One of our biggest customers, a large machine-tool builder, wants an AC servo motor for feed axes and robot joints, about 50,000 a year. We sit down with them over prices every year, so it has to run steadily with little hand fitting and little metal thrown away. It must give 8 N m at standstill, 32 N m in short peaks, 4,000 rpm and 2.3 kW at the shaft, from their 200 V class three-phase amplifier. No brake, no fan. They want it smooth at crawling speed: cogging under 0.1 N m peak to peak.

It bolts onto their existing machines: 130 mm square flange, spigot 110 h7 and 5 high, four M10 cap screws on a 145 circle, put in from behind. The shaft end is 19 h6 by 40 with a 6 mm key, its tip 55 ahead of the mounting face. It takes 690 N sideways 36 mm ahead of that face, and 200 N pushing in. Keep within 185 mm behind the face and inside the 130 square, except for the power connector, which may reach 110 mm from the shaft's axis. Aim for 7.5 kg; 9 kg is the limit. Their power plug is the four-contact circular type, shell size 18; the feedback plug is a small ten-pin circular one. It lives in coolant spray at up to 40 °C, so IP65.

They need absolute position over a serial RS-422 link, on 5 V, with turns counted for three years on a 2.4 Ah, 6 V battery when the power is off. A fitter must be able to change the encoder without disturbing windings or main bearings. Between our own shop and regular suppliers we can get casting, machining, grinding, gear cutting, presswork, welding, moulding, forging, heat treatment, coil winding, painting and electronics, plus the usual catalogue parts.

# The design

**What the axis asks for**

At 4,000 rpm, or 419 rad/s, 2.3 kW is 5.5 N m. The 8 N m at standstill therefore sets the winding's heat, and the 32 N m peak sets the iron and shaft. The side load bends the shaft at 36 mm ahead of the flange. The M10 heads, 16 mm across on a 145 circle, reach in to 64.5 mm from the axis. This, more than the 130 square, limits the body.

**The core is the outer wall**

I could put the stator in an aluminium sleeve. The core's corner valleys lie 63.4 mm from the axis and its slots end at 56, which leaves 7.4 mm of iron. With about 0.88 mWb a pole, half of it passes here: 0.44 mWb / (7.4 × 56 mm) = 1.1 T. A 3 mm sleeve would leave 4.4 mm and 1.8 T, close to saturation before any current flows. So the sheets are the wall, and give their heat straight to the air.

Two A380 end housings clamp the core with four M5 × 90 screws. At 5 N m each pulls about 5 / (0.2 × 0.005) = 5 kN. With friction of 0.15 at a radius of 62 mm, the joint holds some 186 N m against the 32 N m peak. Eight round sheets at each end, ground to 116 h7, centre the housings.

**Twelve teeth, eight poles**

A distributed winding has overlapping end turns. If they stand out 25 mm, against 11.5 mm here, the motor grows by 27 mm to 193 mm behind the face, over the limit. Twelve single-tooth coils stay short and can be wound by needle. Each has 52 turns of 1.0 mm wire, 1.09 over the enamel: 48.5 mm² of the 75 mm² in a coil side, or 65 %.

The winding should give about 0.75 N m per ampere, so standstill takes about 11 A. At 0.21 ohm a phase the loss is 3 × 11² × 0.21 = 76 W cold. Aramid liners, moulded PPS end insulators and T-shaped separators insulate the coils.

**Buried magnets, skewed in packs**

Magnets on the rotor's surface would need a bandage within the 0.5 mm air gap. Buried 22 × 4 mm blocks need none. At top speed, each magnet and its pole cap pull with about 100 N on two bridges of 1.15 × 15 mm, or 3 MPa on average. Bending at the cap's ends governs, at about 55 MPa against a yield of some 300.

Twelve slots and eight poles repeat every 15°. I split the 60 mm rotor into four packs and turn each 3.75° from the last, through four key notches in the one sheet pattern. Unskewed, I expect about 0.7 N m of cogging; skewed, under 0.02. Both are estimates to be tested. The pole faces are cambered, so the gap opens to 1.5 mm at their edges.

The packs are bonded and keyed to the shaft. A shoulder and a shrunk 42CrMo4 collar hold them lengthwise, with a stainless plate at each end.

**Shaft and bearings**

The bearing centres are 92 mm apart. The 690 N puts 690 × 140 / 92 = 1,050 N on the front bearing and 360 N on the rear. The 6205 in front, rated at 14 kN, should last (14,000 / 1,050)³ = 2,370 million turns, or 9,900 h at 4,000 rpm; the 6204 behind is loaded far less. The C45 shaft is weakest at the output keyway. Counting only the 15.5 mm circle left below it, bending is 26 MPa and peak torsion 44 MPa, about 80 MPa combined. Doubled for the keyway's notch, that is 160 MPa, against a fatigue strength of about 250.

The front bearing fixes the shaft: a shoulder and circlip hold its inner ring, and a keeper plate its outer ring. The rear one slides, pushed forward by a wave washer with 84 N/mm × 1.1 mm = 92 N. The 200 N inward push exceeds this, and the rest goes through the circlip and keeper.

**An encoder that comes off whole**

A code disc fixed straight to the motor shaft would save two bearings. But the inward push moves the shaft by the front bearing's end play, which alters a 0.6 mm reading gap, and a fitter would have to align glass on site. I give the encoder its own spindle in two preloaded 6800 bearings, on a die-cast base with a pilot and four screws.

An Oldham disc in PPSU joins the chamfered slots in shaft and spindle. Its tongues are 0.1 mm wider than the slots and split into two springy leaves, which take out backlash. How much grip creep leaves them in the heat is to be tested. Hub and spindle are stainless 420, whose growth with heat is close to glass.

**Keeping coolant out**

A lip seal runs on the 24 mm track, whose hardening must still be specified. An O-ring of 1.5 mm cord is squeezed into 1.15 mm at each end of the core. Tie and pin holes lie outside these rings. The PBT cover seals radially on a 3 mm O-ring, so its sealing doesn't depend on how flat it stays between its screws. The power connector has a gasket and the feedback connector a moulded seal.

**Making 50,000 a year**

Die casting suits the two housings and encoder base; they need draft, cored pockets in thick places, and stock where bearings and registers are turned. A slide forms the rear housing's connector pedestal. Stator sheets are stamped, and the rotor sheets come from the discs that fall out of their bores, so the rotor takes no strip of its own. The keeper is blanked and then drilled. Cover, insulators and coupling are moulded. Shaft, spindle, hub and collar are turned; of these, only the shaft is ground. Bearings, seals, magnets, fasteners, connectors and electronic components are bought.

**Leads and board**

Four 2 mm² leads run from the size 18 receptacle through the hollow pedestal: three to the coils and one to an earth screw. At 11 A the phase leads carry under 6 A/mm². A spring pin earths the sheets of the outer wall to the rear housing. The phase leads lie round the housing with about 45 mm of slack, so the receptacle can be lifted and its pins pushed in.

A thermistor on the end turns plugs into the encoder board, its leads passing through an 8 mm hole with a slit grommet. Eight thin leads join the board to the feedback connector, with a loop that lets the cover be laid aside.

**Assembly and service**

The front bearing and keeper go into the front housing. The finished rotor is pressed in from behind, then circlip and seal go in from the front. The stator is guided over the rotor and the rear housing closed while the leads are drawn through. The tie screws follow, then receptacle, coupling, encoder and cover.

To change an encoder, the fitter removes four cover screws, two plugs and four base screws, then stores the new phase angle. Windings and main bearings stay in place.

**Check against the brief**

- Flange 130 square, spigot 110 h7 × 5, bolt circle 145 and shaft end 19 h6 × 40 with a 6 mm key, tip at 55: met. An M10 head clears the body by about 0.6 mm, but play in its 11 mm hole can take 0.5 of that, so the casting's tolerance there must still be set.
- Length: met, 166 mm. Power connector: met without its plug, 98 mm from the axis against 110; the buyer must confirm that the plug isn't counted. Both connector types, no brake and no fan: met.
- Inside the 130 square: missed once the feedback plug is in. The bare connector ends at 65 mm, just level with the flange's side, so its mating plug stands outside. Before release the buyer must allow this plug too to stand out at the side, or the connector must face the rear from a lower seat, where the room for its plug must still be checked: on top of its present tower, 164 mm behind the face, the two would have only 21 mm. The model's connector still faces the side.
- Mass: the 9 kg limit is met at an estimated 8.1 kg; the 7.5 kg aim is missed. I see no cheap way to take out the other 0.6 kg, as a shorter core would cost torque, so I ask the buyer: will 8.1 kg do?
- 8 and 32 N m: to be tested, the first for winding temperature in air at 40 °C.
- 4,000 rpm and 2.3 kW: to be tested. The motor needs about 188 V between lines at that speed, little below its 200 V supply. I need the amplifier's lowest output from the buyer; if it is under 188 V, the coils must have fewer turns.
- Cogging: to be tested.
- Shaft loads: the shaft holds, at 160 MPa against 250; bearing life is to be tested, and the buyer must say how many hours are needed.
- IP65: to be tested. The varnish between sheets is part of the seal.
- Serial link and 5 V supply: provided for in the leads; the board's circuit is still to be designed.
- Battery: 2.4 Ah / 0.06 mA = 40,000 h, or 4.6 years; the current is to be tested.
- Encoder change: met.
- Little waste and hand fitting: the nested sheets and needle winding serve this, but the leads and encoder alignment remain handwork. Not costed.

The weakest point in heat is the encoder board. I expect 90 to 100 °C there, and its sockets are rated for 105 °C. That comes of bolting the encoder metal to metal, and the overheat alarm must trip before the sockets reach 105 °C. The thermistor feels only the end turns, so the board has a sensor of its own, 3 mm from the feedback socket, which sets off the alarm at 100 °C. That leaves 5 °C for the sensor's error and for a socket warmer than the board beside it; whether 8 N m in air at 40 °C stays below the trip point is to be tested. If not, the encoder base needs a heat-insulating seat, or the board sockets with a higher rating.

design.py (build123d, millimetres) builds the pieces and their assembly, and ends with product, the parts list, where each made piece names the folder of its shop programs. Its other words: bodies: what moves as one, the first standing still; joins: how the copies of a body hold; joints: a tree, each at 0 in the pose drawn; cables: drawn only; order: each copy with the way it comes from, and how far; show: about six seconds of the product at work; stands: false if it is held, hung or bolted down; mounted: what a wall, door or bench holds; in_place: wound, tied or threaded where it sits; yearly: how many are made in a year; spec: the ratings, loads, sizes and flows of such a product; drives: what moves each axis; tolerances: datums, sizes and fits that matter, by piece. Part 1 of 3:

FILE: design.py
import math
from functools import cache

from build123d import *

# Each piece has z along the shaft, toward the rear, and y up. A name with _Z is a station behind the flange face.

# Outline of the body: four flats, four valleys that clear the mounting bolts, eight lobes between them
FRAME = 130
FLAT = 71
VALLEY_SLOPE = 23
VALLEY_RADIUS = 18
LOBE_RADIUS = 3
CORE_Z, CORE_END_Z, BACK_Z, RIM_Z = 29, 85, 127, 132
CAP_Z = 166

# Flange: the servo makers' 130 frame, bolt circle 145 with spigot 110 h7
FLANGE_T, FLANGE_CORNER_D, FLANGE_CORNER_RADIUS = 7, 165, 4
SPIGOT_D, SPIGOT_H = 110, 5
MOUNT_CIRCLE, MOUNT_D = 145, 11
PAD_D, PAD_Z, PAD_DRAFT = 18, 12, 10
TIE_CIRCLE, TIE_ANGLE = 128, 28.5
TIE_HOLE, TIE_BORE, TIE_SEAT_Z = 5.5, 9.5, 5.5
TIE_LENGTH = 90

# Both housings
STOCK = 0.5  # left on the castings where they are machined
FRONT_DRAFT, REAR_DRAFT, CORE_DRAFT = 0.9, 0.75, 1.5
REAR_INSET = 0.2
ROOM_R, ROOM_DRAFT = 57.7, 1.2
REGISTER_BORE, REGISTER_DEPTH = 116.05, 7  # deep enough for the end insulator's plate too
POCKET_CIRCLE, POCKET_ANGLE, POCKET_D, POCKET_DEPTH = 129, 31, 6.6, 24  # they core out the lobes
POCKET_TAIL, POCKET_TAIL_ANGLE, POCKET_TAIL_D, TAIL_PIN_D = 128, 20.5, 4.8, 5.4
NOOK_CIRCLE, NOOK_ANGLE, NOOK_D, NOOK_DEPTH = 126, 35, 3.5, 12
RIB_T, RIB_ROOT = 3, 1
ORING_BORE, ORING_CORD, GLAND_D, GLAND_DEPTH = 116, 1.5, 120.4, 1.15
PIN_D, PIN_L, PIN_WALL, PIN_HOLE_DEPTH = 4, 60, 0.5, 6
LEAD_IN = 0.5

# Front end
SEAL_D, SEAL_Z = 66, -4.5
SEAL_W, SEAL_GRIP = 5, 0.3  # its rubber rim is this much over the bore
FRONT_BEARING = (25, 52, 15, 33.6)  # 6205: bore, outside, width, inner ring
FRONT_BEARING_Z, FRONT_SHOULDER_D = 4.5, 46
KEEPER_Z = FRONT_BEARING_Z + FRONT_BEARING[2]
FRONT_HUB_R, FRONT_HUB_Z, FRONT_RIB_Z = 31, KEEPER_Z - 0.2, 9.5  # the bearing stands proud, so the keeper clamps it
KEEPER_OD, KEEPER_ID, KEEPER_T, KEEPER_CIRCLE = 70, 46, 3, 59
KEEPER_HOLE, KEEPER_SINK, KEEPER_PLAY = 3.4, 6.72, 0.2  # for ISO 10642 M3
LUG_R, LUG_W, LUG_Z = 39, 5, KEEPER_Z + 1.5  # four lugs round the hub centre the keeper
KEEPER_PILOT_R = (KEEPER_OD + KEEPER_PLAY) / 2

# Rear end
REAR_BEARING = (20, 47, 14, 28.6)  # 6204
REAR_BEARING_Z = 97
REAR_SPRING = (46.6, 39.2, 0.6, 2.2)  # outside, inside, strip, working height
REAR_WAVE_WASHER_FREE = 3.3  # 84 N a mm
SPRING_BITE = 0.3  # the wave washers are drawn this far into what backs them
REAR_SPRING_Z = REAR_BEARING_Z + REAR_BEARING[2]
REAR_SEAT_Z = REAR_SPRING_Z + REAR_SPRING[3]
REAR_HUB_R, REAR_SHOULDER_D, RECESS_Z, FLOOR_Z, REAR_RIB_Z = 28.5, 38, 117, 122.5, 115
EARTH_R, EARTH_ANGLE, EARTH_Z, EARTH_HEADING = 44, 315, 113, 200  # the terminal points inward, clear of the phase leads
LOCK_WASHER = (7.6, 4.6, 0.9)  # DIN 127 B for M4: outside, inside, pressed flat
COVER_SPIGOT_D, COVER_SPIGOT_BORE, COVER_SPIGOT_Z = 113, 103.5, 134  # the cover slides over it
COVER_RING_BORE, COVER_RING_CORD = 108, 3  # it seals radially, squeezed 24 %, and puts no load on the cover's screws
GROOVE_D, GROOVE_W, GROOVE_Z = 109, 3.8, 128.4
GROMMET_X, GROMMET_HOLE, GROMMET_PANEL, GROMMET_RECESS = 41, 8, 1.5, 13  # the thermistor's plug passes through the hole
TAP_DEPTH = {2.5: 6.5, 3: 8.5, 4: 9.5, 5: 13}  # full thread by screw size
TAP_DRILL = {2.5: 2.05, 3: 2.5, 4: 3.3, 5: 4.2}
TAP_RUN_OUT = 2.5

# Power receptacle: MIL-DTL-5015 shell size 18, and its pedestal
PEDESTAL, PEDESTAL_RADIUS, PEDESTAL_Z, PEDESTAL_TOP = 35, 3, 107.5, 74.2
WINDOW, WINDOW_BOSS = 29, 7.2  # the way for the leads, between the bosses of four screws
RECEPTACLE_HOLES, RECEPTACLE_T, RECEPTACLE_H, BARREL_D, THREAD_D, THREAD_PITCH = 27, 3.3, 23, 27.2, 28.6, 1.41
RECEPTACLE_STEP = (31.5, 0.8)  # round the barrel's foot: diameter, height
RECEPTACLE_WASHER = (5.6, 3.1, 1)  # DIN 7980 for M3; it bites through the shell's paint
CONTACT_PITCH, CONTACT_TAIL, EARTH_LEAD = 7, 4, 1.5  # the earth pin stands proud, so that it makes first
GASKET_T, GASKET_FITTED = 1, 0.8
LABEL_W, LABEL_L, LABEL_T, LABEL_RADIUS = 50, 48, 0.2, 1

# Stator: 12 slots
SHEET = 0.5
CORE_INSET = 0.7
CORE_SHEETS = round((CORE_END_Z - CORE_Z) / SHEET)
REGISTER_SHEETS, REGISTER_D = 8, 116  # round sheets at each end centre the housings, over 2.5 mm beyond the O-ring
STACK_Z, STACK_END_Z = CORE_Z - REGISTER_SHEETS * SHEET, CORE_END_Z + REGISTER_SHEETS * SHEET
TEETH, BORE_D, TOOTH_W, TOOTH_FROM, TOOTH_TO = 12, 76, 10.5, 40.5, 54.8
SLOT_MOUTH, SHOE_TIP, SLOT_RADIUS, SLOT_BOTTOM = 3, 1.2, 0.8, 56
HALF_PITCH = 180 / TEETH
LINER_T, LINER_LIP, LINER_OVER = 0.25, 3.7, 2.3  # it stands out of the stack, for creepage
WEDGE_W, WEDGE_T, WEDGE_OVER = 6.4, 0.5, 12  # its head shuts the slot, its web parts the phases up to the end turns' tops
PEG_CIRCLE, PEG_D, PEG_HOLE, PEG_H = 92, 2.5, 3, 1.8
INSULATOR_D, INSULATOR_T, CROWN_H, CHEEK_T = 115, 2.5, 4, 1.6
INNER_CHEEK, OUTER_CHEEK = (13.5, 9.5), (23, 12.5)  # width, height
COIL_FROM, COIL_TO, NEEDLE_LANE = 41, 54, 2.8  # a needle 2.2 wide runs between the coils
TURNS, WIRE_D = 52, 1  # 1.09 over the enamel: six layers of 11, 11, 11, 11, 6 and 2
CROWN_W = TOOTH_W + 2 * LINER_T
THERMISTOR, THERMISTOR_R = (8, 3, 1.6), 46

# Rotor: 8 poles of buried magnets
POLES, AIR_GAP, POLE_EDGE_GAP = 8, 0.5, 1.5
MAGNET_W, MAGNET_T, MAGNET_R, MAGNET_PLAY = 22, 4, 32, 0.1
PACKS, PACK_SHEETS = 4, 30
PACK_L = PACK_SHEETS * SHEET
SKEW_STEP = 360 / math.lcm(TEETH, POLES) / PACKS  # the packs' cogging cancels
NOTCH_ANGLES = [90 * k + (k - (PACKS - 1) / 2) * SKEW_STEP for k in range(PACKS)]  # each pack takes the key in another notch
NOTCH_W, NOTCH_L, NOTCH_R, MARK_R, MARK_D = 6.05, 6, 16.8, 20, 2  # a hole marks the first notch
LIGHT_CIRCLE, LIGHT_D = 47, 8
PLATE_D, PLATE_BORE, PLATE_T = 72, 28.15, 2
PACK_BORE, COLLAR_D, COLLAR_L, COLLAR_BORE = 28.05, 36, 7, 27.95
ROTOR_Z = (CORE_Z + CORE_END_Z - PACKS * PACK_L) / 2
PACK_Z, PACK_END_Z = ROTOR_Z - PLATE_T, ROTOR_Z + PACKS * PACK_L + PLATE_T

# Shaft: end 19 h6 by 40 with a centre hole DIN 332 A
TIP_Z, STEP_Z, OUTPUT_D, TRACK_D = -55, -15, 19, 24
CENTRE_D, CENTRE_PILOT, CENTRE_DEPTH = 5.3, 2.5, 5
JOURNAL_Z, SHOULDER_D, SEAT_D, STUB_D, STUB_END_Z = 1.5, 32, 28, 18, 116
CLIP_T, CLIP_GROOVE_D, CLIP_GROOVE_W = 1.2, 23.9, 1.3  # DIN 471
RELIEF_W, RELIEF_DEPTH = 1.2, 0.2  # for the grinding wheel
KEY_W, KEY_L, KEY_DEPTH, KEY_Z, KEY_ANGLE = 6, 28, 3.5, -36, -30
ROTOR_KEY_L, ROTOR_KEY_Z = 56, (CORE_Z + CORE_END_Z) / 2  # DIN 6885 A
KEYWAY_W = KEY_W - 0.03  # the middle of P9

# Oldham coupling
OLDHAM_D, OLDHAM_T, OLDHAM_FLOAT = 22, 6.4, 0.6  # the float takes up the stack's length
DRIVE_SLOT_W, DRIVE_SLOT_DEPTH, DRIVE_SLOT_CHAMFER = 5, 4.4, 0.3
TONGUE_W, TONGUE_H, TONGUE_L = 5.1, 4, 16
LEAF_T, LEAF_DRAFT, SLIT_SINK, ROOT_GROOVE, ROOT_RADIUS = 1.4, 0.6, 2.4, 1, 0.4
GRIP_H = OLDHAM_FLOAT + DRIVE_SLOT_CHAMFER  # a slot's mouth bears here, and here a tongue has its width
OLDHAM_Z = STUB_END_Z + OLDHAM_FLOAT

# Encoder
PILOT_BORE, PILOT_D, PILOT_H = 46, 45.96, 3
BASE_D, BASE_T, BASE_CIRCLE, BASE_HOLE = 68, 3.5, 61, 3.4
BASE_HUB_D, BASE_HUB_Z, BASE_SHOULDER_D = 25, 145, 16.5
SMALL_BEARING = (10, 19, 5, 12.9)  # 6800
SMALL_SPRING = (18.6, 15.3, 0.25, 1)
ENCODER_WAVE_WASHER_FREE = 1.55  # 45 N a mm
SMALL_SEAT_D = SMALL_BEARING[1] + 0.03  # one outer ring is bonded in it, the other slides
SMALL_BEARING_Z = 132
SMALL_SPRING_Z = SMALL_BEARING_Z + SMALL_BEARING[2]
SECOND_BEARING_Z = SMALL_SPRING_Z + SMALL_SPRING[3]
HUB_Z = SECOND_BEARING_Z + SMALL_BEARING[2]
SPINDLE_Z = OLDHAM_Z + OLDHAM_T + OLDHAM_FLOAT
SPINDLE_HEAD_D, SPINDLE_HEAD_Z, NECK_D, SPINDLE_END_D, HUB_END_Z = 18, 130.5, 12.4, 7.97, 149
JOURNAL_END_Z = HUB_Z - 0.3  # short of the inner ring's face, on which the hub seats
SPACER = (12, 10.05, SMALL_SPRING[3])  # between the inner rings, it sets the wave washer's height: outside, inside, width
HUB_BORE, HUB_FLANGE_D, HUB_FLANGE_T, HUB_PILOT_D = 8, 24, 1.5, 12
DISC_D, DISC_T, DISC_Z, TRACK_R = 38, 1, 147.5, 16.5
DISC_PLAY = 0.2  # room to centre the disc's track under a microscope, within 0.005, as the spindle turns, before its glue is cured
LAMP_D, LAMP_FLANGE, LAMP_PITCH = 4.7, 5.4, 2.54  # TO-46
LAMP_BORE, LAMP_Z, LAMP_LEGS, LAMP_SLOT = 5.5, 140.5, 3, 2.6
POST_R, POST_ANGLES, POST_D = 23, (90, 215, 325), 6  # uneven, so the board fits one way
BOARD_D, BOARD_T, BOARD_Z, BOARD_HOLE = 54, 1.6, 150, 2.7
SOCKET_PITCH, SOCKET_DEPTH, SOCKET_H, SOCKET_ENDS = 1.5, 6.1, 2, 5.25  # Molex Pico-Lock 504050, side entry; its ends add to the span of the pins
NOSE_L, NOSE_H, NOSE_ENDS, NOSE_FLOOR = 4.5, 1.2, 2.5, 0.4  # the part of the plug 504051 that lies in the socket
PLUG_KEY_W, PLUG_KEY_L, PLUG_GRIP = 2, 2, 2
FEEDBACK_ANGLE, THERMISTOR_ANGLE, LAMP_ANGLE = 0, 45, 180
SOCKET_R = {FEEDBACK_ANGLE: 22, THERMISTOR_ANGLE: 23, LAMP_ANGLE: 23}  # the solder tabs stay 0.5 inside the board's rim
BOARD_SENSOR, BOARD_SENSOR_R = (2, 1.25, 0.8), 15  # close behind the feedback socket, whose heat it watches

# Red cover
COVER_INSET, COVER_DRAFT = 0.75, 1.5
COVER_T, SKIRT_T = 2.8, 1.8
DRUM_BORE, DRUM_Z, DRUM_RADIUS, DRUM_DRAFT = 113.6, 137.2, 3.2, 0.5  # the step that takes the spigot and its O-ring
DRUM_LEAD_IN = (0.9, 1.6)  # across and along
CAP_R, CAP_RADIUS = 39.5, 7
TOWER_X, TOWER_W, TOWER_Z, TOWER_RADIUS = 52, 34, 164, 4
COVER_CIRCLE, COVER_BORE, COVER_BOSS = 130, 8, 12
SLEEVE = (6, 4.4, 3)  # it takes the screw's load off the plastic: outside, inside, length
COVER_HOLE, COVER_SEAT_Z = SLEEVE[0] - 0.05, BACK_Z + SLEEVE[2]
DOWEL_R, DOWEL_ANGLES, DOWEL_D, DOWEL_HOLE, DOWEL_H = 45, (45, 135), 3, 3.3, 2.5  # their holes lie over two ribs, away from the earth screw's
FEEDBACK_X, FEEDBACK_Z, FEEDBACK_FLANGE, FEEDBACK_T = 53, 149, 21, 2
FEEDBACK_HOLES, FEEDBACK_BORE, FEEDBACK_PILOT, FEEDBACK_TAIL = 15.5, 13, 1.8, 9
PILOT_DEPTH, BACKING_X, BACKING = 5.1, 48, (3.2, 4.8)  # ribs behind the screws keep their holes blind

FROM_BASE = (Align.CENTER, Align.CENTER, Align.MIN)


def tan(degrees):
    return math.tan(math.radians(degrees))


def polar(radius, degrees):
    return radius * math.cos(math.radians(degrees)), radius * math.sin(math.radians(degrees))


def pattern(circle, start, count=4):
    return [polar(circle / 2, start + 360 * k / count) for k in range(count)]


def square_pattern(pitch):
    return [(i * pitch / 2, j * pitch / 2) for i, j in ((1, 1), (-1, 1), (-1, -1), (1, -1))]


MOUNT_SPOTS = pattern(MOUNT_CIRCLE, 45)
TIE_SPOTS = pattern(TIE_CIRCLE, TIE_ANGLE)
TIE_LOBE_TAILS = pattern(POCKET_TAIL, POCKET_TAIL_ANGLE)
PIN_SPOTS = pattern(NOOK_CIRCLE, NOOK_ANGLE)  # the sheets are turned as they are stacked, so each has four holes for the one pin
PEDESTAL_NOOKS = [polar(NOOK_CIRCLE / 2, 90 + side * 14.5) for side in (1, -1)]
KEEPER_SPOTS = pattern(KEEPER_CIRCLE, 45)
BASE_SPOTS = pattern(BASE_CIRCLE, 45)
COVER_SPOTS = pattern(COVER_CIRCLE, 90 - TIE_ANGLE)
LIGHT_SPOTS = pattern(LIGHT_CIRCLE, 0, POLES)
MARK_SPOT = polar(MARK_R, 180 / POLES)
PEG_SPOTS = pattern(PEG_CIRCLE, 0)
POST_SPOTS = [polar(POST_R, angle) for angle in POST_ANGLES]
DOWEL_SPOTS = [polar(DOWEL_R, angle) for angle in DOWEL_ANGLES]
FEEDBACK_PINS = pattern(6, 0, 8)
EARTH_SPOT = polar(EARTH_R, EARTH_ANGLE)
PEDESTAL_FACE = Plane((0, PEDESTAL_TOP, PEDESTAL_Z), x_dir=(-1, 0, 0), z_dir=(0, 1, 0))
FEEDBACK_FACE = Plane((FEEDBACK_X, 0, FEEDBACK_Z), x_dir=(0, 1, 0), z_dir=(1, 0, 0))


def level(z):
    return Plane.XY.offset(z)


def section(points):
    """A half section to revolve about z, from corners (radius, z) or (radius, z, fillet)."""
    with BuildSketch() as half:
        with BuildLine():
            Polyline(*[p[:2] for p in points], close=True)
        make_face()
        for r, z, radius in [p for p in points if len(p) == 3]:
            fillet(half.vertices().sort_by_distance((r, z, 0))[0], radius)
    return Plane.XZ * half.sketch


def body_corners(inset):
    """The twelve corners (x, y, radius) of the body's outline."""
    half = FRAME / 2 - inset
    flat = FLAT / 2 - inset * tan(45 - VALLEY_SLOPE / 2)
    valley = (flat + half * tan(VALLEY_SLOPE)) / (1 + tan(VALLEY_SLOPE))
    lobe = max(LOBE_RADIUS - inset, 1)
    quarter = [(half, flat, lobe), (valley, valley, VALLEY_RADIUS + inset), (flat, half, lobe)]
    return [(*turned(x, y, 90 * k), r) for k in range(4) for x, y, r in quarter]


def turned(x, y, degrees):
    c, s = polar(1, degrees)
    return x * c - y * s, x * s + y * c


def outline(corners):
    """A face from corners (x, y) or (x, y, fillet), counter-clockwise."""
    with BuildSketch() as face:
        Polygon(*[c[:2] for c in corners], align=None)
        for x, y, radius in [c for c in corners if len(c) == 3]:
            fillet(face.vertices().sort_by_distance((x, y, 0))[0], radius)
    return face.sketch


def cone(d, depth, draft):
    """A boss or core pin that starts d wide on z = 0 and narrows toward +z."""
    return Solid.make_cone(d / 2, d / 2 - depth * tan(draft), depth)


def lobe_pockets(hand, grow=0.0):
    """Pear-shaped pockets in the four lobes of the tie screws (hand 1) or in the four others (hand -1)."""
    head, tail = Vector(polar(POCKET_CIRCLE / 2, hand * POCKET_ANGLE)), Vector(polar(POCKET_TAIL / 2, hand * POCKET_TAIL_ANGLE))
    along, big, small = (tail - head).normalized(), POCKET_D / 2 + grow, POCKET_TAIL_D / 2 + grow
    lean = math.degrees(math.acos((big - small) / (tail - head).length))
    left, right = along.rotate(Axis.Z, lean), along.rotate(Axis.Z, -lean)
    with BuildSketch() as pear:
        with BuildLine():
            ThreePointArc(head + left * big, head - along * big, head + right * big)
            Line(head + right * big, tail + right * small)
            ThreePointArc(tail + right * small, tail + along * small, tail + left * small)
            Line(tail + left * small, head + left * big)
        make_face()
    with BuildSketch() as pockets:
        with PolarLocations(0, 4):
            add(pear.sketch)
    return pockets.sketch


def tapped_hole(size):
    """A blind tapped hole below z = 0: the thread at its major diameter, then the tap drill's run-out and point."""
    thread, drill, r = TAP_DEPTH[size], TAP_DEPTH[size] + TAP_RUN_OUT, TAP_DRILL[size] / 2
    with BuildPart() as hole:
        revolve(section([(0, 0), (size / 2, 0), (size / 2, -thread), (r, -thread), (r, -drill), (0, -drill - r * tan(20))]), Axis.Z)
    return hole.part


def facing_front(spots, z):
    return Locations(*[Location((x, y, z), (180, 0, 0)) for x, y in spots])


def facing_rear(spots, z):
    return Locations(*[(x, y, z) for x, y in spots])


def register_cut(face_z, way):
    """The stator's register with its lead-in and the O-ring's step, as corners (radius, z) from the face inward."""
    r, gland = REGISTER_BORE / 2, face_z + way * GLAND_DEPTH
    return [(GLAND_D / 2, face_z), (GLAND_D / 2, gland), (r + 0.3, gland), (r, gland + way * 0.3), (r, face_z + way * REGISTER_DEPTH)]


# ---------------------------------------------------------------- housings

@cache
def front_casting():
    """The front housing as it leaves the die."""
    face, back, hub = -STOCK, CORE_Z + STOCK, FRONT_HUB_Z + STOCK
    with BuildPart() as casting:
        with BuildSketch(level(face)) as flange:
            Rectangle(FRAME, FRAME)
            Circle(FLANGE_CORNER_D / 2, mode=Mode.INTERSECT)
            fillet(flange.vertices(), FLANGE_CORNER_RADIUS)
        extrude(amount=FLANGE_T - face, taper=FRONT_DRAFT)
        extrude(level(face) * outline(body_corners(0)), back - face, taper=FRONT_DRAFT)
        with facing_rear(MOUNT_SPOTS, FLANGE_T):
            add(cone(PAD_D, PAD_Z - FLANGE_T, PAD_DRAFT))
        with facing_front([(0, 0)], face):
            add(cone(SPIGOT_D + 3 * STOCK, SPIGOT_H, 3))
        # room for the end turns, round the bearing's hub
        revolve(section([(ROOM_R, back), (ROOM_R - (back - 4) * tan(ROOM_DRAFT), 4, 2), (50, face, 3), (39.5, face, 3), (FRONT_HUB_R + 0.6, 7.5, 3),
                         (FRONT_HUB_R, hub), (0, hub), (0, back)]), Axis.Z, mode=Mode.SUBTRACT)
        with BuildSketch(level(face)):  # ribs
            with PolarLocations((FRONT_HUB_R + ROOM_R) / 2, 4):
                Rectangle(ROOM_R - FRONT_HUB_R + 4, RIB_T + 1)
        extrude(amount=FRONT_RIB_Z - face, taper=2.5)
        fillet(casting.edges(Select.NEW), RIB_ROOT)
        with facing_rear(KEEPER_SPOTS, 2):  # bosses round the keeper's screws
            add(cone(10.5, hub - 2, 2.5))
        fillet([e for e in casting.edges(Select.NEW) if e.center().Z < hub - STOCK and math.hypot(e.center().X, e.center().Y) > FRONT_HUB_R - 1], RIB_ROOT)
        with BuildSketch(level(face)):  # the keeper's lugs
            with PolarLocations((FRONT_HUB_R - 2 + LUG_R) / 2, 4):
                RectangleRounded(LUG_R - FRONT_HUB_R + 2, LUG_W, 1)
        extrude(amount=LUG_Z + STOCK - face, taper=2)
        with facing_front([(0, 0)], LUG_Z + STOCK):
            add(cone(2 * (KEEPER_PILOT_R - STOCK), LUG_Z - FRONT_HUB_Z, 3), mode=Mode.SUBTRACT)
        seal, shoulder, seat = SEAL_D / 2 - STOCK, FRONT_SHOULDER_D / 2 - STOCK, FRONT_BEARING[1] / 2 - STOCK
        revolve(section([(0, face - SPIGOT_H), (seal + 0.1, face - SPIGOT_H), (seal - 0.2, SEAL_Z + SEAL_W - STOCK, 0.8), (shoulder + 0.1, SEAL_Z + SEAL_W - STOCK),
                         (shoulder - 0.2, FRONT_BEARING_Z + STOCK), (seat - 0.3, FRONT_BEARING_Z + STOCK, 0.8), (seat + 0.2, hub), (0, hub)]), Axis.Z, mode=Mode.SUBTRACT)
        extrude(level(back) * lobe_pockets(-1), POCKET_DEPTH, (0, 0, -1), taper=2, mode=Mode.SUBTRACT)
        extrude(level(back) * lobe_pockets(1), POCKET_DEPTH - 5, (0, 0, -1), taper=2, mode=Mode.SUBTRACT)
        with facing_front(TIE_LOBE_TAILS, back):
            add(cone(POCKET_TAIL_D - 0.2, POCKET_DEPTH, 2), mode=Mode.SUBTRACT)
        with facing_rear(TIE_SPOTS, face):  # cored leads for the counterbores
            add(cone(TIE_BORE - 1, TIE_SEAT_Z, 4), mode=Mode.SUBTRACT)
        with facing_front(KEEPER_SPOTS, hub):  # cored leads for the tap drills
            add(cone(TAP_DRILL[3], 7, 2), mode=Mode.SUBTRACT)
        with facing_front(MOUNT_SPOTS, PAD_Z):  # cast to size
            add(cone(MOUNT_D + 2 * PAD_Z * tan(CORE_DRAFT), PAD_Z - face, CORE_DRAFT), mode=Mode.SUBTRACT)
    return casting.part


SPIGOT_CUT = [(SPIGOT_D / 2 - 0.8, -SPIGOT_H), (SPIGOT_D / 2, 0.8 - SPIGOT_H), (SPIGOT_D / 2, 0)]
SEAL_CUT = [(SEAL_D / 2 + LEAD_IN, -SPIGOT_H), (SEAL_D / 2, LEAD_IN - SPIGOT_H), (SEAL_D / 2, SEAL_Z + SEAL_W), (FRONT_SHOULDER_D / 2, SEAL_Z + SEAL_W), (FRONT_SHOULDER_D / 2, FRONT_BEARING_Z)]
FRONT_SEAT_CUT = [(FRONT_BEARING[1] / 2 + LEAD_IN, FRONT_HUB_Z), (FRONT_BEARING[1] / 2, FRONT_HUB_Z - LEAD_IN), (FRONT_BEARING[1] / 2, FRONT_BEARING_Z)]
KEEPER_PILOT_CUT = [(LUG_R, LUG_Z), (KEEPER_PILOT_R + LEAD_IN, LUG_Z), (KEEPER_PILOT_R, LUG_Z - LEAD_IN), (KEEPER_PILOT_R, FRONT_HUB_Z)]


def make_front_housing():
    far, before, behind = FLANGE_CORNER_D, -2 * SPIGOT_H, CORE_Z + 5
    with BuildPart() as housing:
        add(front_casting())
        # flange face, spigot, seal seat, bearing seat, hub face, keeper's pilot, register and stator face, all turned
        revolve(section([(0, before), (far, before), (far, 0), *SPIGOT_CUT[::-1], *SEAL_CUT, *FRONT_SEAT_CUT[::-1], *KEEPER_PILOT_CUT[::-1],
                         (LUG_R, CORE_Z - REGISTER_DEPTH), *register_cut(CORE_Z, -1)[::-1], (far, CORE_Z), (far, behind), (0, behind)]), Axis.Z, mode=Mode.SUBTRACT)
        with facing_front(TIE_SPOTS, 0):
            CounterBoreHole(TIE_HOLE / 2, TIE_BORE / 2, TIE_SEAT_Z, CORE_Z)
        with facing_rear(KEEPER_SPOTS, FRONT_HUB_Z):
            add(tapped_hole(3), mode=Mode.SUBTRACT)
    return housing.part


@cache
def rear_casting():
    """The rear housing as it leaves the die; a slide forms the pedestal."""
    face, back, hub = CORE_END_Z - STOCK, BACK_Z + STOCK, REAR_BEARING_Z - STOCK
    rise = 12
    with BuildPart() as casting:
        extrude(level(face) * outline(body_corners(REAR_INSET)), back - face, taper=REAR_DRAFT)
        with BuildSketch(PEDESTAL_FACE.offset(STOCK - rise)):
            RectangleRounded(PEDESTAL + 2 * rise * tan(CORE_DRAFT), PEDESTAL + 2 * rise * tan(CORE_DRAFT), PEDESTAL_RADIUS + 0.3)
        extrude(amount=rise, taper=CORE_DRAFT)
        root = [e for e in casting.edges() if abs(e.center().X) < PEDESTAL * 0.6 and abs(e.center().Y - FRAME / 2) < 1 and abs(e.center().Z - PEDESTAL_Z) < PEDESTAL / 2 + 1]
        fillet(root, 1.2)
        # the cover's spigot
        ring, bore = COVER_SPIGOT_D / 2 + STOCK, COVER_SPIGOT_BORE / 2
        revolve(section([(bore - 0.4, back), (ring + 0.1, back), (ring - 0.1, COVER_SPIGOT_Z + STOCK), (bore, COVER_SPIGOT_Z + STOCK)]), Axis.Z)
        fillet([e for e in casting.edges().filter_by(GeomType.CIRCLE).filter_by_position(Axis.Z, back - 0.1, back + 0.1) if e.radius > bore - 1], 0.8)
        # room for the end turns and the leads, round the bearing's hub
        revolve(section([(ROOM_R, face), (ROOM_R - (FLOOR_Z - face) * tan(ROOM_DRAFT), FLOOR_Z, 2), (REAR_HUB_R + 0.9, FLOOR_Z, 2), (REAR_HUB_R, hub), (0, hub), (0, face)]),
                Axis.Z, mode=Mode.SUBTRACT)
        with BuildSketch(level(FLOOR_Z + 1)):  # ribs
            with PolarLocations((REAR_HUB_R + ROOM_R) / 2, 4, 45):
                Rectangle(ROOM_R - REAR_HUB_R + 4, RIB_T + 2.5)
        extrude(amount=REAR_RIB_Z - FLOOR_Z - 1, taper=3)
        fillet(casting.edges(Select.NEW), RIB_ROOT)
        with facing_front([*BASE_SPOTS, EARTH_SPOT], FLOOR_Z + 1):  # bosses
            add(cone(9.6, FLOOR_Z + 1 - EARTH_Z, 3))
        seat, shoulder, pilot = REAR_BEARING[1] / 2 - STOCK, REAR_SHOULDER_D / 2, PILOT_BORE / 2 - STOCK
        revolve(section([(0, hub), (seat + 0.2, hub), (seat - 0.4, REAR_SEAT_Z - STOCK, 0.8), (shoulder, REAR_SEAT_Z - STOCK), (shoulder + 0.4, RECESS_Z),
                         (pilot - 0.5, RECESS_Z, 1.5), (pilot + 0.1, back), (0, back)]), Axis.Z, mode=Mode.SUBTRACT)
        extrude(level(face) * lobe_pockets(-1), POCKET_DEPTH, (0, 0, 1), taper=2, mode=Mode.SUBTRACT)
        extrude(level(back) * lobe_pockets(1), POCKET_DEPTH, (0, 0, -1), taper=2, mode=Mode.SUBTRACT)
        for facing, z, hand in ((facing_rear, face, 1), (facing_front, back, -1)):  # beside the tapped holes, pins core the lobes
            with facing(pattern(POCKET_TAIL, hand * POCKET_TAIL_ANGLE), z):
                add(cone(TAIL_PIN_D, back - face - POCKET_DEPTH - 3, 2), mode=Mode.SUBTRACT)
            with facing(pattern(NOOK_CIRCLE, hand * NOOK_ANGLE), z):
                add(cone(NOOK_D, NOOK_DEPTH, 2), mode=Mode.SUBTRACT)
            with facing(PEDESTAL_NOOKS, z):
                add(cone(NOOK_D - 0.5, NOOK_DEPTH - 2, 2), mode=Mode.SUBTRACT)
        with facing_rear(TIE_SPOTS, face):  # cored leads for the tap drills
            add(cone(TAP_DRILL[5] - 0.3, 13, 2), mode=Mode.SUBTRACT)
        with facing_front(COVER_SPOTS, back):
            add(cone(TAP_DRILL[4] - 0.1, 11, 2), mode=Mode.SUBTRACT)
        with facing_front(BASE_SPOTS, back):
            add(cone(TAP_DRILL[3], 7, 2), mode=Mode.SUBTRACT)
        with Locations(PEDESTAL_FACE.offset(STOCK).location * Rot(180, 0, 0)), Locations(*square_pattern(RECEPTACLE_HOLES)):
            add(cone(TAP_DRILL[3], 9, 1.5), mode=Mode.SUBTRACT)
        with BuildSketch(PEDESTAL_FACE.offset(STOCK)) as window:
            Rectangle(WINDOW, WINDOW)
            with Locations(*square_pattern(RECEPTACLE_HOLES)):
                Circle(WINDOW_BOSS / 2, mode=Mode.SUBTRACT)
            fillet(window.vertices(), 2)
        extrude(amount=-22, taper=2, mode=Mode.SUBTRACT)
    return casting.part


REAR_SEAT_CUT = [(REAR_BEARING[1] / 2 + LEAD_IN, REAR_BEARING_Z), (REAR_BEARING[1] / 2, REAR_BEARING_Z + LEAD_IN), (REAR_BEARING[1] / 2, REAR_SEAT_Z)]
PILOT_CUT = [(PILOT_BORE / 2 + LEAD_IN, BACK_Z), (PILOT_BORE / 2, BACK_Z - LEAD_IN), (PILOT_BORE / 2, BACK_Z - PILOT_H - 0.5)]
COVER_SPIGOT_CUT = [(COVER_SPIGOT_D / 2 - LEAD_IN, COVER_SPIGOT_Z), (COVER_SPIGOT_D / 2, COVER_SPIGOT_Z - LEAD_IN), (COVER_SPIGOT_D / 2, BACK_Z)]
REAR_HUB_FACE_R, ENCODER_FACE_R = 31, COVER_SPIGOT_BORE / 2 - 2
DOWEL_DEPTH = DOWEL_H + 1


def make_rear_housing():
    far, before, behind = FLANGE_CORNER_D, CORE_END_Z - 5, COVER_SPIGOT_Z + 5
    with BuildPart() as housing:
        add(rear_casting())
        # stator face, register, hub face and bearing seat
        revolve(section([(0, before), (far, before), (far, CORE_END_Z), *register_cut(CORE_END_Z, 1), (REAR_HUB_FACE_R, CORE_END_Z + REGISTER_DEPTH),
                         (REAR_HUB_FACE_R, REAR_BEARING_Z), *REAR_SEAT_CUT, (0, REAR_SEAT_Z)]), Axis.Z, mode=Mode.SUBTRACT)
        # rear face, the cover's spigot with its O-ring's groove, and the encoder's face and pilot bore
        revolve(section([(0, behind), (far, behind), (far, BACK_Z), *COVER_SPIGOT_CUT[::-1], (ENCODER_FACE_R, COVER_SPIGOT_Z), (ENCODER_FACE_R, BACK_Z),
                         *PILOT_CUT, (0, PILOT_CUT[-1][1])]), Axis.Z, mode=Mode.SUBTRACT)
        revolve(section([(GROOVE_D / 2, GROOVE_Z), (far, GROOVE_Z), (far, GROOVE_Z + GROOVE_W), (GROOVE_D / 2, GROOVE_Z + GROOVE_W)]), Axis.Z, mode=Mode.SUBTRACT)
        with BuildSketch(PEDESTAL_FACE):
            Rectangle(PEDESTAL + 4, PEDESTAL + 4)
        extrude(amount=2 * STOCK, mode=Mode.SUBTRACT)
        with Locations(PEDESTAL_FACE), Locations(*square_pattern(RECEPTACLE_HOLES)):
            add(tapped_hole(3), mode=Mode.SUBTRACT)
        with facing_front(TIE_SPOTS, CORE_END_Z):
            add(tapped_hole(5), mode=Mode.SUBTRACT)
        with facing_front([EARTH_SPOT], EARTH_Z):
            add(tapped_hole(4), mode=Mode.SUBTRACT)
        with facing_rear(COVER_SPOTS, BACK_Z):
            add(tapped_hole(4), mode=Mode.SUBTRACT)
        with facing_rear(BASE_SPOTS, BACK_Z):
            add(tapped_hole(3), mode=Mode.SUBTRACT)
        with facing_rear(DOWEL_SPOTS, BACK_Z):
            Hole(DOWEL_HOLE / 2, DOWEL_DEPTH)
        with facing_rear([(GROMMET_X, 0)], BACK_Z):
            CounterBoreHole(GROMMET_HOLE / 2, GROMMET_RECESS / 2, BACK_Z - FLOOR_Z - GROMMET_PANEL, BACK_Z - FLOOR_Z + 1)
        with facing_front(PIN_SPOTS[:1], CORE_END_Z):
            Hole(PIN_D / 2, PIN_HOLE_DEPTH)
    return housing.part


def make_bearing_keeper():
    with BuildPart() as keeper:
        with BuildSketch():
            Circle(KEEPER_OD / 2)
            Circle(KEEPER_ID / 2, mode=Mode.SUBTRACT)
        extrude(amount=KEEPER_T)
        with facing_rear(KEEPER_SPOTS, KEEPER_T):
            CounterSinkHole(KEEPER_HOLE / 2, KEEPER_SINK / 2, KEEPER_T, 90)
    return keeper.part


def make_rating_label():
    with BuildPart() as label:
        with BuildSketch():
            RectangleRounded(LABEL_W, LABEL_L, LABEL_RADIUS)
        extrude(amount=LABEL_T)
    return label.part


# ---------------------------------------------------------------- stator

def slot_side():
    """One flank of the slot that lies along x: the shoe's tip, the tooth's two ends, the corner of the slot's bottom."""
    root, top = (turned(u, -TOOTH_W / 2, HALF_PITCH) for u in (TOOTH_FROM, TOOTH_TO))
    cos, sin = polar(1, HALF_PITCH)
    return (BORE_D / 2 + SHOE_TIP, SLOT_MOUTH / 2), root, top, (SLOT_BOTTOM, (TOOTH_TO - SLOT_BOTTOM * cos) / sin)


def slot_corners():
    tip, root, top, bottom = slot_side()
    flank = [(BORE_D / 2 - 2, SLOT_MOUTH / 2), (*tip, 0.3), (*root, SLOT_RADIUS), (*top, SLOT_RADIUS), (*bottom, SLOT_RADIUS)]
    return [(c[0], -c[1], *c[2:]) for c in flank] + flank[::-1]


def slotted_bore():
    slot = outline(slot_corners())
    with BuildSketch() as bore:
        Circle(BORE_D / 2)
        with PolarLocations(0, TEETH, HALF_PITCH):
            add(slot)
    return bore.sketch


def make_stator_lamination():
    rim, bore = outline(body_corners(CORE_INSET)), slotted_bore()
    with BuildPart() as lamination:
        with BuildSketch():
            add(rim)
            add(bore, mode=Mode.SUBTRACT)
            with Locations(*TIE_SPOTS):
                Circle(TIE_HOLE / 2, mode=Mode.SUBTRACT)
            with Locations(*PIN_SPOTS):
                Circle(PIN_D / 2, mode=Mode.SUBTRACT)
        extrude(amount=SHEET)
    return lamination.part


def make_register_lamination():
    bore = slotted_bore()
    with BuildPart() as lamination:
        with BuildSketch():
            Circle(REGISTER_D / 2)
            add(bore, mode=Mode.SUBTRACT)
            with Locations(*PEG_SPOTS):
                Circle(PEG_HOLE / 2, mode=Mode.SUBTRACT)
        extrude(amount=SHEET)
    return lamination.part


def liner_corners():
    """The liner's back, which lies on the slot's wall, from lip to lip."""
    tip, root, top, bottom = slot_side()
    lip = Vector(root) + (Vector(tip) - Vector(root)).normalized() * LINER_LIP
    flank = [(lip.X, lip.Y), root, top, bottom]
    return [(x, -y) for x, y in flank] + flank[::-1]


def make_slot_liner():
    with BuildPart() as liner:
        with BuildSketch():
            with BuildLine() as back:
                FilletPolyline(*liner_corners(), radius=SLOT_RADIUS)
                offset(amount=LINER_T, side=Side.LEFT)
            make_face()
        extrude(amount=STACK_END_Z - STACK_Z + 2 * LINER_OVER, dir=(0, 0, 1))
    return liner.part


def make_slot_wedge():  # folded to a T: its head lies on the liner's lips
    tip, root = slot_side()[:2]
    slope = (root[0] - tip[0]) / (root[1] - tip[1])
    nose = tip[0] - slope * tip[1] + LINER_T * math.hypot(1, slope)
    wing, web = WEDGE_W / 2, WEDGE_T / 2
    flank = [(nose + slope * wing, wing), (nose + slope * wing + WEDGE_T, wing), (nose + slope * web + WEDGE_T, web), (SLOT_BOTTOM - LINER_T, web)]
    with BuildPart() as wedge:
        with BuildSketch():
            Polygon((nose, 0), *[(x, -y) for x, y in flank], *flank[::-1], align=None)
        extrude(amount=STACK_END_Z - STACK_Z + 2 * WEDGE_OVER)
    return wedge.part


def make_end_insulator():
    bore = slotted_bore()
    with BuildPart() as insulator:
        with BuildSketch():  # the plate has the sheets' slots, and the liners reach into them
            Circle(INSULATOR_D / 2)
            add(bore, mode=Mode.SUBTRACT)
            RegularPolygon(COIL_FROM - CHEEK_T, TEETH, major_radius=False, rotation=HALF_PITCH, mode=Mode.SUBTRACT)
        extrude(amount=INSULATOR_T)
        for radius, (width, height) in ((COIL_FROM - CHEEK_T / 2, INNER_CHEEK), (COIL_TO + CHEEK_T / 2, OUTER_CHEEK)):  # cheeks that keep the coil on its tooth
            with BuildSketch(level(INSULATOR_T)):
                with PolarLocations(radius, TEETH):
                    Rectangle(CHEEK_T, width)
            extrude(amount=height - INSULATOR_T, taper=1)
        with BuildPart(mode=Mode.PRIVATE) as crown:  # the wire bends over its round edges
            with BuildSketch(Plane.YZ.offset(COIL_FROM - CHEEK_T / 2)):
                with Locations((0, INSULATOR_T)):
                    SlotOverall(CROWN_W, 2 * (CROWN_H - INSULATOR_T))
                    Rectangle(CROWN_W, CROWN_H, align=(Align.CENTER, Align.MIN), mode=Mode.INTERSECT)
            extrude(amount=COIL_TO - COIL_FROM + CHEEK_T)
        with PolarLocations(0, TEETH):
            add(crown.part)
        with facing_front(PEG_SPOTS, 0):
            add(cone(PEG_D, PEG_H, 3))
    return insulator.part


def coil_build(radius):
    """How thick the turns lie on the tooth at that radius."""
    return radius * tan(HALF_PITCH) - NEEDLE_LANE / 2 / math.cos(math.radians(HALF_PITCH)) - CROWN_W / 2


def make_coil():  # all the turns round the tooth on x, drawn as one body
    length, corner = STACK_END_Z - STACK_Z + 2 * CROWN_H, CROWN_H - INSULATOR_T
    with BuildPart() as coil:
        for radius in (COIL_FROM, COIL_TO):
            with BuildSketch(Plane.YZ.offset(radius)):
                RectangleRounded(CROWN_W + 2 * coil_build(radius), length + 2 * coil_build(radius), corner + coil_build(radius))
        loft(ruled=True)
        fillet(coil.faces().sort_by(Axis.X)[0].edges() + coil.faces().sort_by(Axis.X)[-1].edges(), 0.7)
        with BuildSketch(Plane.YZ.offset(COIL_FROM)):
            RectangleRounded(CROWN_W, length, corner)
        extrude(amount=COIL_TO - COIL_FROM, mode=Mode.SUBTRACT)
    return coil.part


def make_thermistor():
    with BuildPart() as thermistor:
        Box(*THERMISTOR, align=FROM_BASE)
        fillet(thermistor.edges().filter_by(Axis.Z), 1)
    return thermistor.part


# ---------------------------------------------------------------- rotor

SHAFT_FRONT = [(OUTPUT_D / 2 - LEAD_IN, TIP_Z), (OUTPUT_D / 2, TIP_Z + LEAD_IN), (OUTPUT_D / 2, STEP_Z), (TRACK_D / 2 - 0.4, STEP_Z), (TRACK_D / 2, STEP_Z + 1.2),
               (TRACK_D / 2, JOURNAL_Z - 1), (FRONT_BEARING[0] / 2, JOURNAL_Z), (FRONT_BEARING[0] / 2, KEEPER_Z), (SHOULDER_D / 2 - 0.3, KEEPER_Z), (SHOULDER_D / 2, KEEPER_Z + 0.3)]
SHAFT_REAR = [(STUB_D / 2 - LEAD_IN, STUB_END_Z), (STUB_D / 2, STUB_END_Z - LEAD_IN), (STUB_D / 2, REAR_SPRING_Z + 2), (REAR_BEARING[0] / 2, REAR_SPRING_Z + 0.5),
              (REAR_BEARING[0] / 2, REAR_BEARING_Z), (SEAT_D / 2 - LEAD_IN, REAR_BEARING_Z), (SEAT_D / 2, REAR_BEARING_Z - 1), (SEAT_D / 2, PACK_Z),
              (SHOULDER_D / 2 - 0.3, PACK_Z), (SHOULDER_D / 2, PACK_Z - 0.3)]
FRONT_GROOVES = [(OUTPUT_D - 2 * RELIEF_DEPTH, STEP_Z - RELIEF_W, RELIEF_W), (CLIP_GROOVE_D, FRONT_BEARING_Z - CLIP_GROOVE_W, CLIP_GROOVE_W),
                 (FRONT_BEARING[0] - 2 * RELIEF_DEPTH, KEEPER_Z - RELIEF_W, RELIEF_W)]  # diameter, from, width
REAR_GROOVES = [(REAR_BEARING[0] - 2 * RELIEF_DEPTH, REAR_BEARING_Z, RELIEF_W), (SEAT_D - 2 * RELIEF_DEPTH, PACK_Z, RELIEF_W)]


def drive_slot():
    """The slot for a tongue of the Oldham disc, along x and below z = 0, with its mouth chamfered."""
    side, chamfer_side = DRIVE_SLOT_W / 2, DRIVE_SLOT_W / 2 + DRIVE_SLOT_CHAMFER
    flank = [(side, -DRIVE_SLOT_DEPTH), (side, -DRIVE_SLOT_CHAMFER), (chamfer_side, 0)]
    with BuildPart() as slot:
        with BuildSketch(Plane.YZ):
            Polygon(*flank, *[(-y, z) for y, z in flank[::-1]], align=None)
        extrude(amount=STUB_D, both=True)
    return slot.part


KEYWAYS = [(OUTPUT_D, KEY_Z, KEY_L), (SEAT_D, ROTOR_KEY_Z, ROTOR_KEY_L)]  # the shaft's diameter there, middle, length


def make_shaft():
    cone_end = TIP_Z + (CENTRE_D - CENTRE_PILOT) / 2 / tan(30)
    centre = [(0, TIP_Z + CENTRE_DEPTH + CENTRE_PILOT / 2 * tan(20)), (CENTRE_PILOT / 2, TIP_Z + CENTRE_DEPTH), (CENTRE_PILOT / 2, cone_end), (CENTRE_D / 2, TIP_Z)]
    with BuildPart() as shaft:
        revolve(section([*centre, *SHAFT_FRONT, *SHAFT_REAR[::-1], (0, STUB_END_Z)]), Axis.Z)
        for d, z, width in FRONT_GROOVES + REAR_GROOVES:
            revolve(section([(d / 2, z), (SHOULDER_D, z), (SHOULDER_D, z + width), (d / 2, z + width)]), Axis.Z, mode=Mode.SUBTRACT)
        for d, z, length in KEYWAYS:
            with BuildSketch(Plane((0, d / 2 - KEY_DEPTH, z), x_dir=(0, 0, 1), z_dir=(0, 1, 0))):
                SlotOverall(length, KEYWAY_W)
            extrude(amount=KEY_W, mode=Mode.SUBTRACT)
        with Locations((0, 0, STUB_END_Z)):
            add(drive_slot(), mode=Mode.SUBTRACT)
    return shaft.part


POLE_CROWN_R, POLE_EDGE_R = BORE_D / 2 - AIR_GAP, BORE_D / 2 - POLE_EDGE_GAP
POCKET_SIZE, POCKET_RADIUS = (MAGNET_T + MAGNET_PLAY, MAGNET_W + MAGNET_PLAY), 0.3


def make_rotor_lamination():
    pitch = 360 / POLES
    with BuildPart() as lamination:
        with BuildSketch():
            with BuildLine():  # cambered pole faces, for a sinusoidal field
                for k in range(POLES):
                    ThreePointArc(polar(POLE_EDGE_R, (k - 0.5) * pitch), polar(POLE_CROWN_R, k * pitch), polar(POLE_EDGE_R, (k + 0.5) * pitch))
            make_face()
            Circle(PACK_BORE / 2, mode=Mode.SUBTRACT)
            with Locations(*[Rot(0, 0, angle) * Pos(NOTCH_R - NOTCH_L / 2, 0) for angle in NOTCH_ANGLES]):
                RectangleRounded(NOTCH_L, NOTCH_W, POCKET_RADIUS, mode=Mode.SUBTRACT)
            with Locations(MARK_SPOT):
                Circle(MARK_D / 2, mode=Mode.SUBTRACT)
            with PolarLocations(MAGNET_R, POLES):
                RectangleRounded(*POCKET_SIZE, POCKET_RADIUS, mode=Mode.SUBTRACT)
            with Locations(*LIGHT_SPOTS):
                Circle(LIGHT_D / 2, mode=Mode.SUBTRACT)
        extrude(amount=SHEET)
    return lamination.part


def make_magnet():
    with BuildPart() as magnet:
        Box(MAGNET_T, MAGNET_W, PACK_L - 0.2, align=FROM_BASE)
        chamfer(magnet.edges().filter_by(Axis.Z), 0.3)
    return magnet.part


def make_rotor_end_plate():
    with BuildPart() as plate:
        with BuildSketch():
            Circle(PLATE_D / 2)
            Circle(PLATE_BORE / 2, mode=Mode.SUBTRACT)
        extrude(amount=PLATE_T)
    return plate.part


def make_rotor_collar():
    with BuildPart() as collar:
        Cylinder(COLLAR_D / 2, COLLAR_L, align=FROM_BASE)
        Hole(COLLAR_BORE / 2)
        chamfer(collar.edges().filter_by(GeomType.CIRCLE), LEAD_IN)
    return collar.part


# ---------------------------------------------------------------- encoder, all of it under the cover

OLDHAM_FACES = (Plane((0, 0, 0), x_dir=(1, 0, 0), z_dir=(0, 0, -1)), Plane((0, 0, OLDHAM_T), x_dir=(0, 1, 0), z_dir=(0, 0, 1)))

def make_oldham_disc():
    flare = 2 * (SLIT_SINK + GRIP_H) * tan(LEAF_DRAFT)
    with BuildPart() as disc:
        add(cone(OLDHAM_D, OLDHAM_T, 1))
        for face in OLDHAM_FACES:
            floor = face.offset(-SLIT_SINK)
            with BuildSketch(face):  # a groove all round its root lets the tongue bend from deep in the disc
                RectangleRounded(TONGUE_L + 2 * ROOT_GROOVE, TONGUE_W + 2 * ROOT_GROOVE, ROOT_GROOVE)
            extrude(amount=-SLIT_SINK, taper=1, mode=Mode.SUBTRACT)
            with BuildSketch(floor):  # two leaves
                with GridLocations(0, TONGUE_W - LEAF_T, 1, 2):
                    RectangleRounded(TONGUE_L, LEAF_T + flare, 0.2)
            extrude(amount=SLIT_SINK + TONGUE_H, taper=LEAF_DRAFT)
            fillet([e for wire in disc.faces().filter_by(floor).sort_by_distance(floor.origin)[0].inner_wires() for e in wire.edges()], ROOT_RADIUS)
            with BuildSketch(Plane(face.origin, x_dir=face.y_dir, z_dir=face.x_dir)):  # lead-in
                with Locations((-TONGUE_W / 2, TONGUE_H), (TONGUE_W / 2, TONGUE_H)):
                    RegularPolygon(LEAD_IN, 4)
            extrude(amount=TONGUE_L, both=True, mode=Mode.SUBTRACT)
    return disc.part


LAMP_SPOT = polar(TRACK_R, LAMP_ANGLE)
BASE_TOP_Z = BACK_Z + BASE_T


@cache
def base_casting():
    """The encoder's base as it leaves the die."""
    face, pilot, seat = BACK_Z - STOCK, PILOT_D / 2, SMALL_BEARING[1] / 2 - STOCK
    with BuildPart() as casting:
        revolve(section([(seat + 0.2, face + 1), (pilot - 3.6, face + 1, 0.8), (pilot - 3.2, BACK_Z - PILOT_H - STOCK), (pilot + STOCK - 0.1, BACK_Z - PILOT_H - STOCK),
                         (pilot + STOCK + 0.1, face), (BASE_D / 2, face), (BASE_D / 2 - 0.2, BASE_TOP_Z), (BASE_HUB_D / 2 + 0.5, BASE_TOP_Z, 1.5), (BASE_HUB_D / 2, BASE_HUB_Z),
                         (BASE_SHOULDER_D / 2 + 0.2, BASE_HUB_Z), (BASE_SHOULDER_D / 2, HUB_Z - STOCK), (seat - 0.4, HUB_Z - STOCK)]), Axis.Z)
        with facing_rear(POST_SPOTS, BASE_TOP_Z):
            add(cone(POST_D + 1.2, BOARD_Z + STOCK - BASE_TOP_Z, 1.7))
        with facing_rear([LAMP_SPOT], BASE_TOP_Z):
            add(cone(9.8, BASE_HUB_Z - BASE_TOP_Z, 2))
        with BuildSketch(level(BASE_HUB_Z)):  # a slot lets the lamp's leads out
            with Locations(Rot(0, 0, LAMP_ANGLE) * Pos(TRACK_R + 2.4, 0)):
                SlotOverall(9, LAMP_SLOT + 0.9)
        extrude(amount=BASE_TOP_Z - BASE_HUB_Z, taper=2, mode=Mode.SUBTRACT)
    return casting.part


BASE_PILOT_CUT = [(PILOT_D / 2 - LEAD_IN, BACK_Z - PILOT_H), (PILOT_D / 2, BACK_Z - PILOT_H + LEAD_IN), (PILOT_D / 2, BACK_Z)]
BASE_SEAT_CUT = [(SMALL_SEAT_D / 2 + LEAD_IN, BACK_Z + STOCK), (SMALL_SEAT_D / 2, BACK_Z + STOCK + LEAD_IN), (SMALL_SEAT_D / 2, HUB_Z)]


def make_encoder_base():
    before = BACK_Z - 2 * PILOT_H
    with BuildPart() as base:
        add(base_casting())
        revolve(section([(0, before), (BASE_D, before), (BASE_D, BACK_Z), *BASE_PILOT_CUT[::-1], (BASE_SEAT_CUT[0][0], BACK_Z - PILOT_H), *BASE_SEAT_CUT, (0, HUB_Z)]),
                Axis.Z, mode=Mode.SUBTRACT)
        with Locations((0, 0, BOARD_Z)):
            Cylinder(BASE_D / 2, 2 * STOCK, align=FROM_BASE, mode=Mode.SUBTRACT)
        with facing_rear(POST_SPOTS, BOARD_Z):
            add(tapped_hole(2.5), mode=Mode.SUBTRACT)
        with facing_rear(BASE_SPOTS, BASE_TOP_Z):
            Hole(BASE_HOLE / 2, BASE_T)
        with facing_rear([LAMP_SPOT], BASE_HUB_Z):
            Hole(LAMP_BORE / 2, BASE_HUB_Z - LAMP_Z)
    return base.part


SPINDLE_SIDE = [(SPINDLE_END_D / 2 - 0.3, HUB_END_Z), (SPINDLE_END_D / 2, HUB_END_Z - 0.6), (SPINDLE_END_D / 2, JOURNAL_END_Z), (SMALL_BEARING[0] / 2 - 0.3, JOURNAL_END_Z),
                (SMALL_BEARING[0] / 2, JOURNAL_END_Z - 0.6), (SMALL_BEARING[0] / 2, SMALL_BEARING_Z), (NECK_D / 2, SMALL_BEARING_Z), (NECK_D / 2, SPINDLE_HEAD_Z),
                (SPINDLE_HEAD_D / 2 - 0.3, SPINDLE_HEAD_Z), (SPINDLE_HEAD_D / 2, SPINDLE_HEAD_Z - 0.3), (SPINDLE_HEAD_D / 2, SPINDLE_Z)]


def make_encoder_spindle():
    with BuildPart() as spindle:
        revolve(section([(0, HUB_END_Z), *SPINDLE_SIDE, (0, SPINDLE_Z)]), Axis.Z)
        with Locations(Pos(0, 0, SPINDLE_Z) * Rot(180, 0, 90)):
            add(drive_slot(), mode=Mode.SUBTRACT)
    return spindle.part


HUB_SIDE = [(HUB_PILOT_D / 2 - 0.3, HUB_END_Z), (HUB_PILOT_D / 2, HUB_END_Z - 0.3), (HUB_PILOT_D / 2, DISC_Z), (HUB_FLANGE_D / 2, DISC_Z),
            (HUB_FLANGE_D / 2, DISC_Z - HUB_FLANGE_T), (NECK_D / 2, DISC_Z - HUB_FLANGE_T), (NECK_D / 2, HUB_Z)]


def make_disc_hub():
    with BuildPart() as hub:
        revolve(section([(HUB_BORE / 2, HUB_END_Z), *HUB_SIDE, (HUB_BORE / 2 + 0.3, HUB_Z), (HUB_BORE / 2, HUB_Z + 0.3)]), Axis.Z)
    return hub.part


def make_code_disc():
    with BuildPart() as disc:
        Cylinder(DISC_D / 2, DISC_T, align=FROM_BASE)
        Hole((HUB_PILOT_D + DISC_PLAY) / 2)
    return disc.part


def make_lamp():  # TO-46 can with a lens
    with BuildPart() as lamp:
        revolve(section([(0, 0), (LAMP_FLANGE / 2, 0), (LAMP_FLANGE / 2, 0.8), (LAMP_D / 2, 0.8), (LAMP_D / 2, 4.6), (2, 4.6), (2, 6, 1.3), (0, 6)]), Axis.Z)
        with facing_front(pattern(LAMP_PITCH, 0, 2), 0):
            Cylinder(0.25, LAMP_LEGS, align=FROM_BASE)
    return lamp.part


def make_photodetector():  # optoQFN 5 x 5
    with BuildPart() as chip:
        Box(5, 5, 0.9, align=FROM_BASE)
    return chip.part


def make_board_sensor():  # chip thermistor, size 0805
    with BuildPart() as sensor:
        Box(*BOARD_SENSOR, align=FROM_BASE)
    return sensor.part


def make_encoder_board():
    with BuildPart() as board:
        with BuildSketch():
            Circle(BOARD_D / 2)
            with Locations(*POST_SPOTS):
                Circle(BOARD_HOLE / 2, mode=Mode.SUBTRACT)
        extrude(amount=BOARD_T)
    return board.part


def pin_span(ways):
    return (ways - 1) * SOCKET_PITCH


def make_socket(ways):  # its mouth faces +x
    with BuildPart() as socket:
        Box(SOCKET_DEPTH, pin_span(ways) + SOCKET_ENDS, SOCKET_H, align=FROM_BASE)
        add(make_plug(ways), mode=Mode.SUBTRACT)
    return socket.part


def make_plug(ways):  # drawn where it sits in its socket
    with BuildPart() as plug:
        with Locations(((SOCKET_DEPTH + PLUG_GRIP) / 2, 0, NOSE_FLOOR)):  # the grip, with a lock at each side
            Box(PLUG_GRIP, pin_span(ways) + SOCKET_ENDS, SOCKET_H - NOSE_FLOOR, align=FROM_BASE)
        with Locations(((SOCKET_DEPTH - NOSE_L) / 2, 0, NOSE_FLOOR)):
            Box(NOSE_L, pin_span(ways) + NOSE_ENDS, NOSE_H, align=FROM_BASE)
        with Locations(((SOCKET_DEPTH - PLUG_KEY_L) / 2, 0, NOSE_FLOOR)):  # the key
            Box(PLUG_KEY_L, PLUG_KEY_W, SOCKET_H - NOSE_FLOOR, align=FROM_BASE)
    return plug.part


# ---------------------------------------------------------------- cover

def cap_shape(wall):
    """The drum and the cap with its connector tower; with a wall, the room inside."""
    foot = DRUM_Z - COVER_T
    with BuildPart() as cap:
        with Locations((0, 0, BACK_Z)):
            add(cone(DRUM_BORE + 2 * (COVER_T - wall), DRUM_Z - wall - BACK_Z, DRUM_DRAFT))
        fillet(cap.faces().sort_by(Axis.Z)[-1].edges(), DRUM_RADIUS - wall)
        with Locations((0, 0, foot)):
            add(cone(2 * (CAP_R - wall), CAP_Z - wall - foot, COVER_DRAFT))
        fillet(cap.faces().sort_by(Axis.Z)[-1].edges(), CAP_RADIUS - wall)
        with BuildPart() as tower:
            with BuildSketch(level(foot)):
                with Locations((TOWER_X - TOWER_W / 2, 0)):
                    RectangleRounded(TOWER_W - 2 * wall, TOWER_W - 2 * wall, TOWER_RADIUS + 1.5 - wall)
            extrude(amount=TOWER_Z - wall - foot, taper=COVER_DRAFT)
            fillet(tower.faces().sort_by(Axis.Z)[-1].edges(), TOWER_RADIUS - wall)
    return cap.part
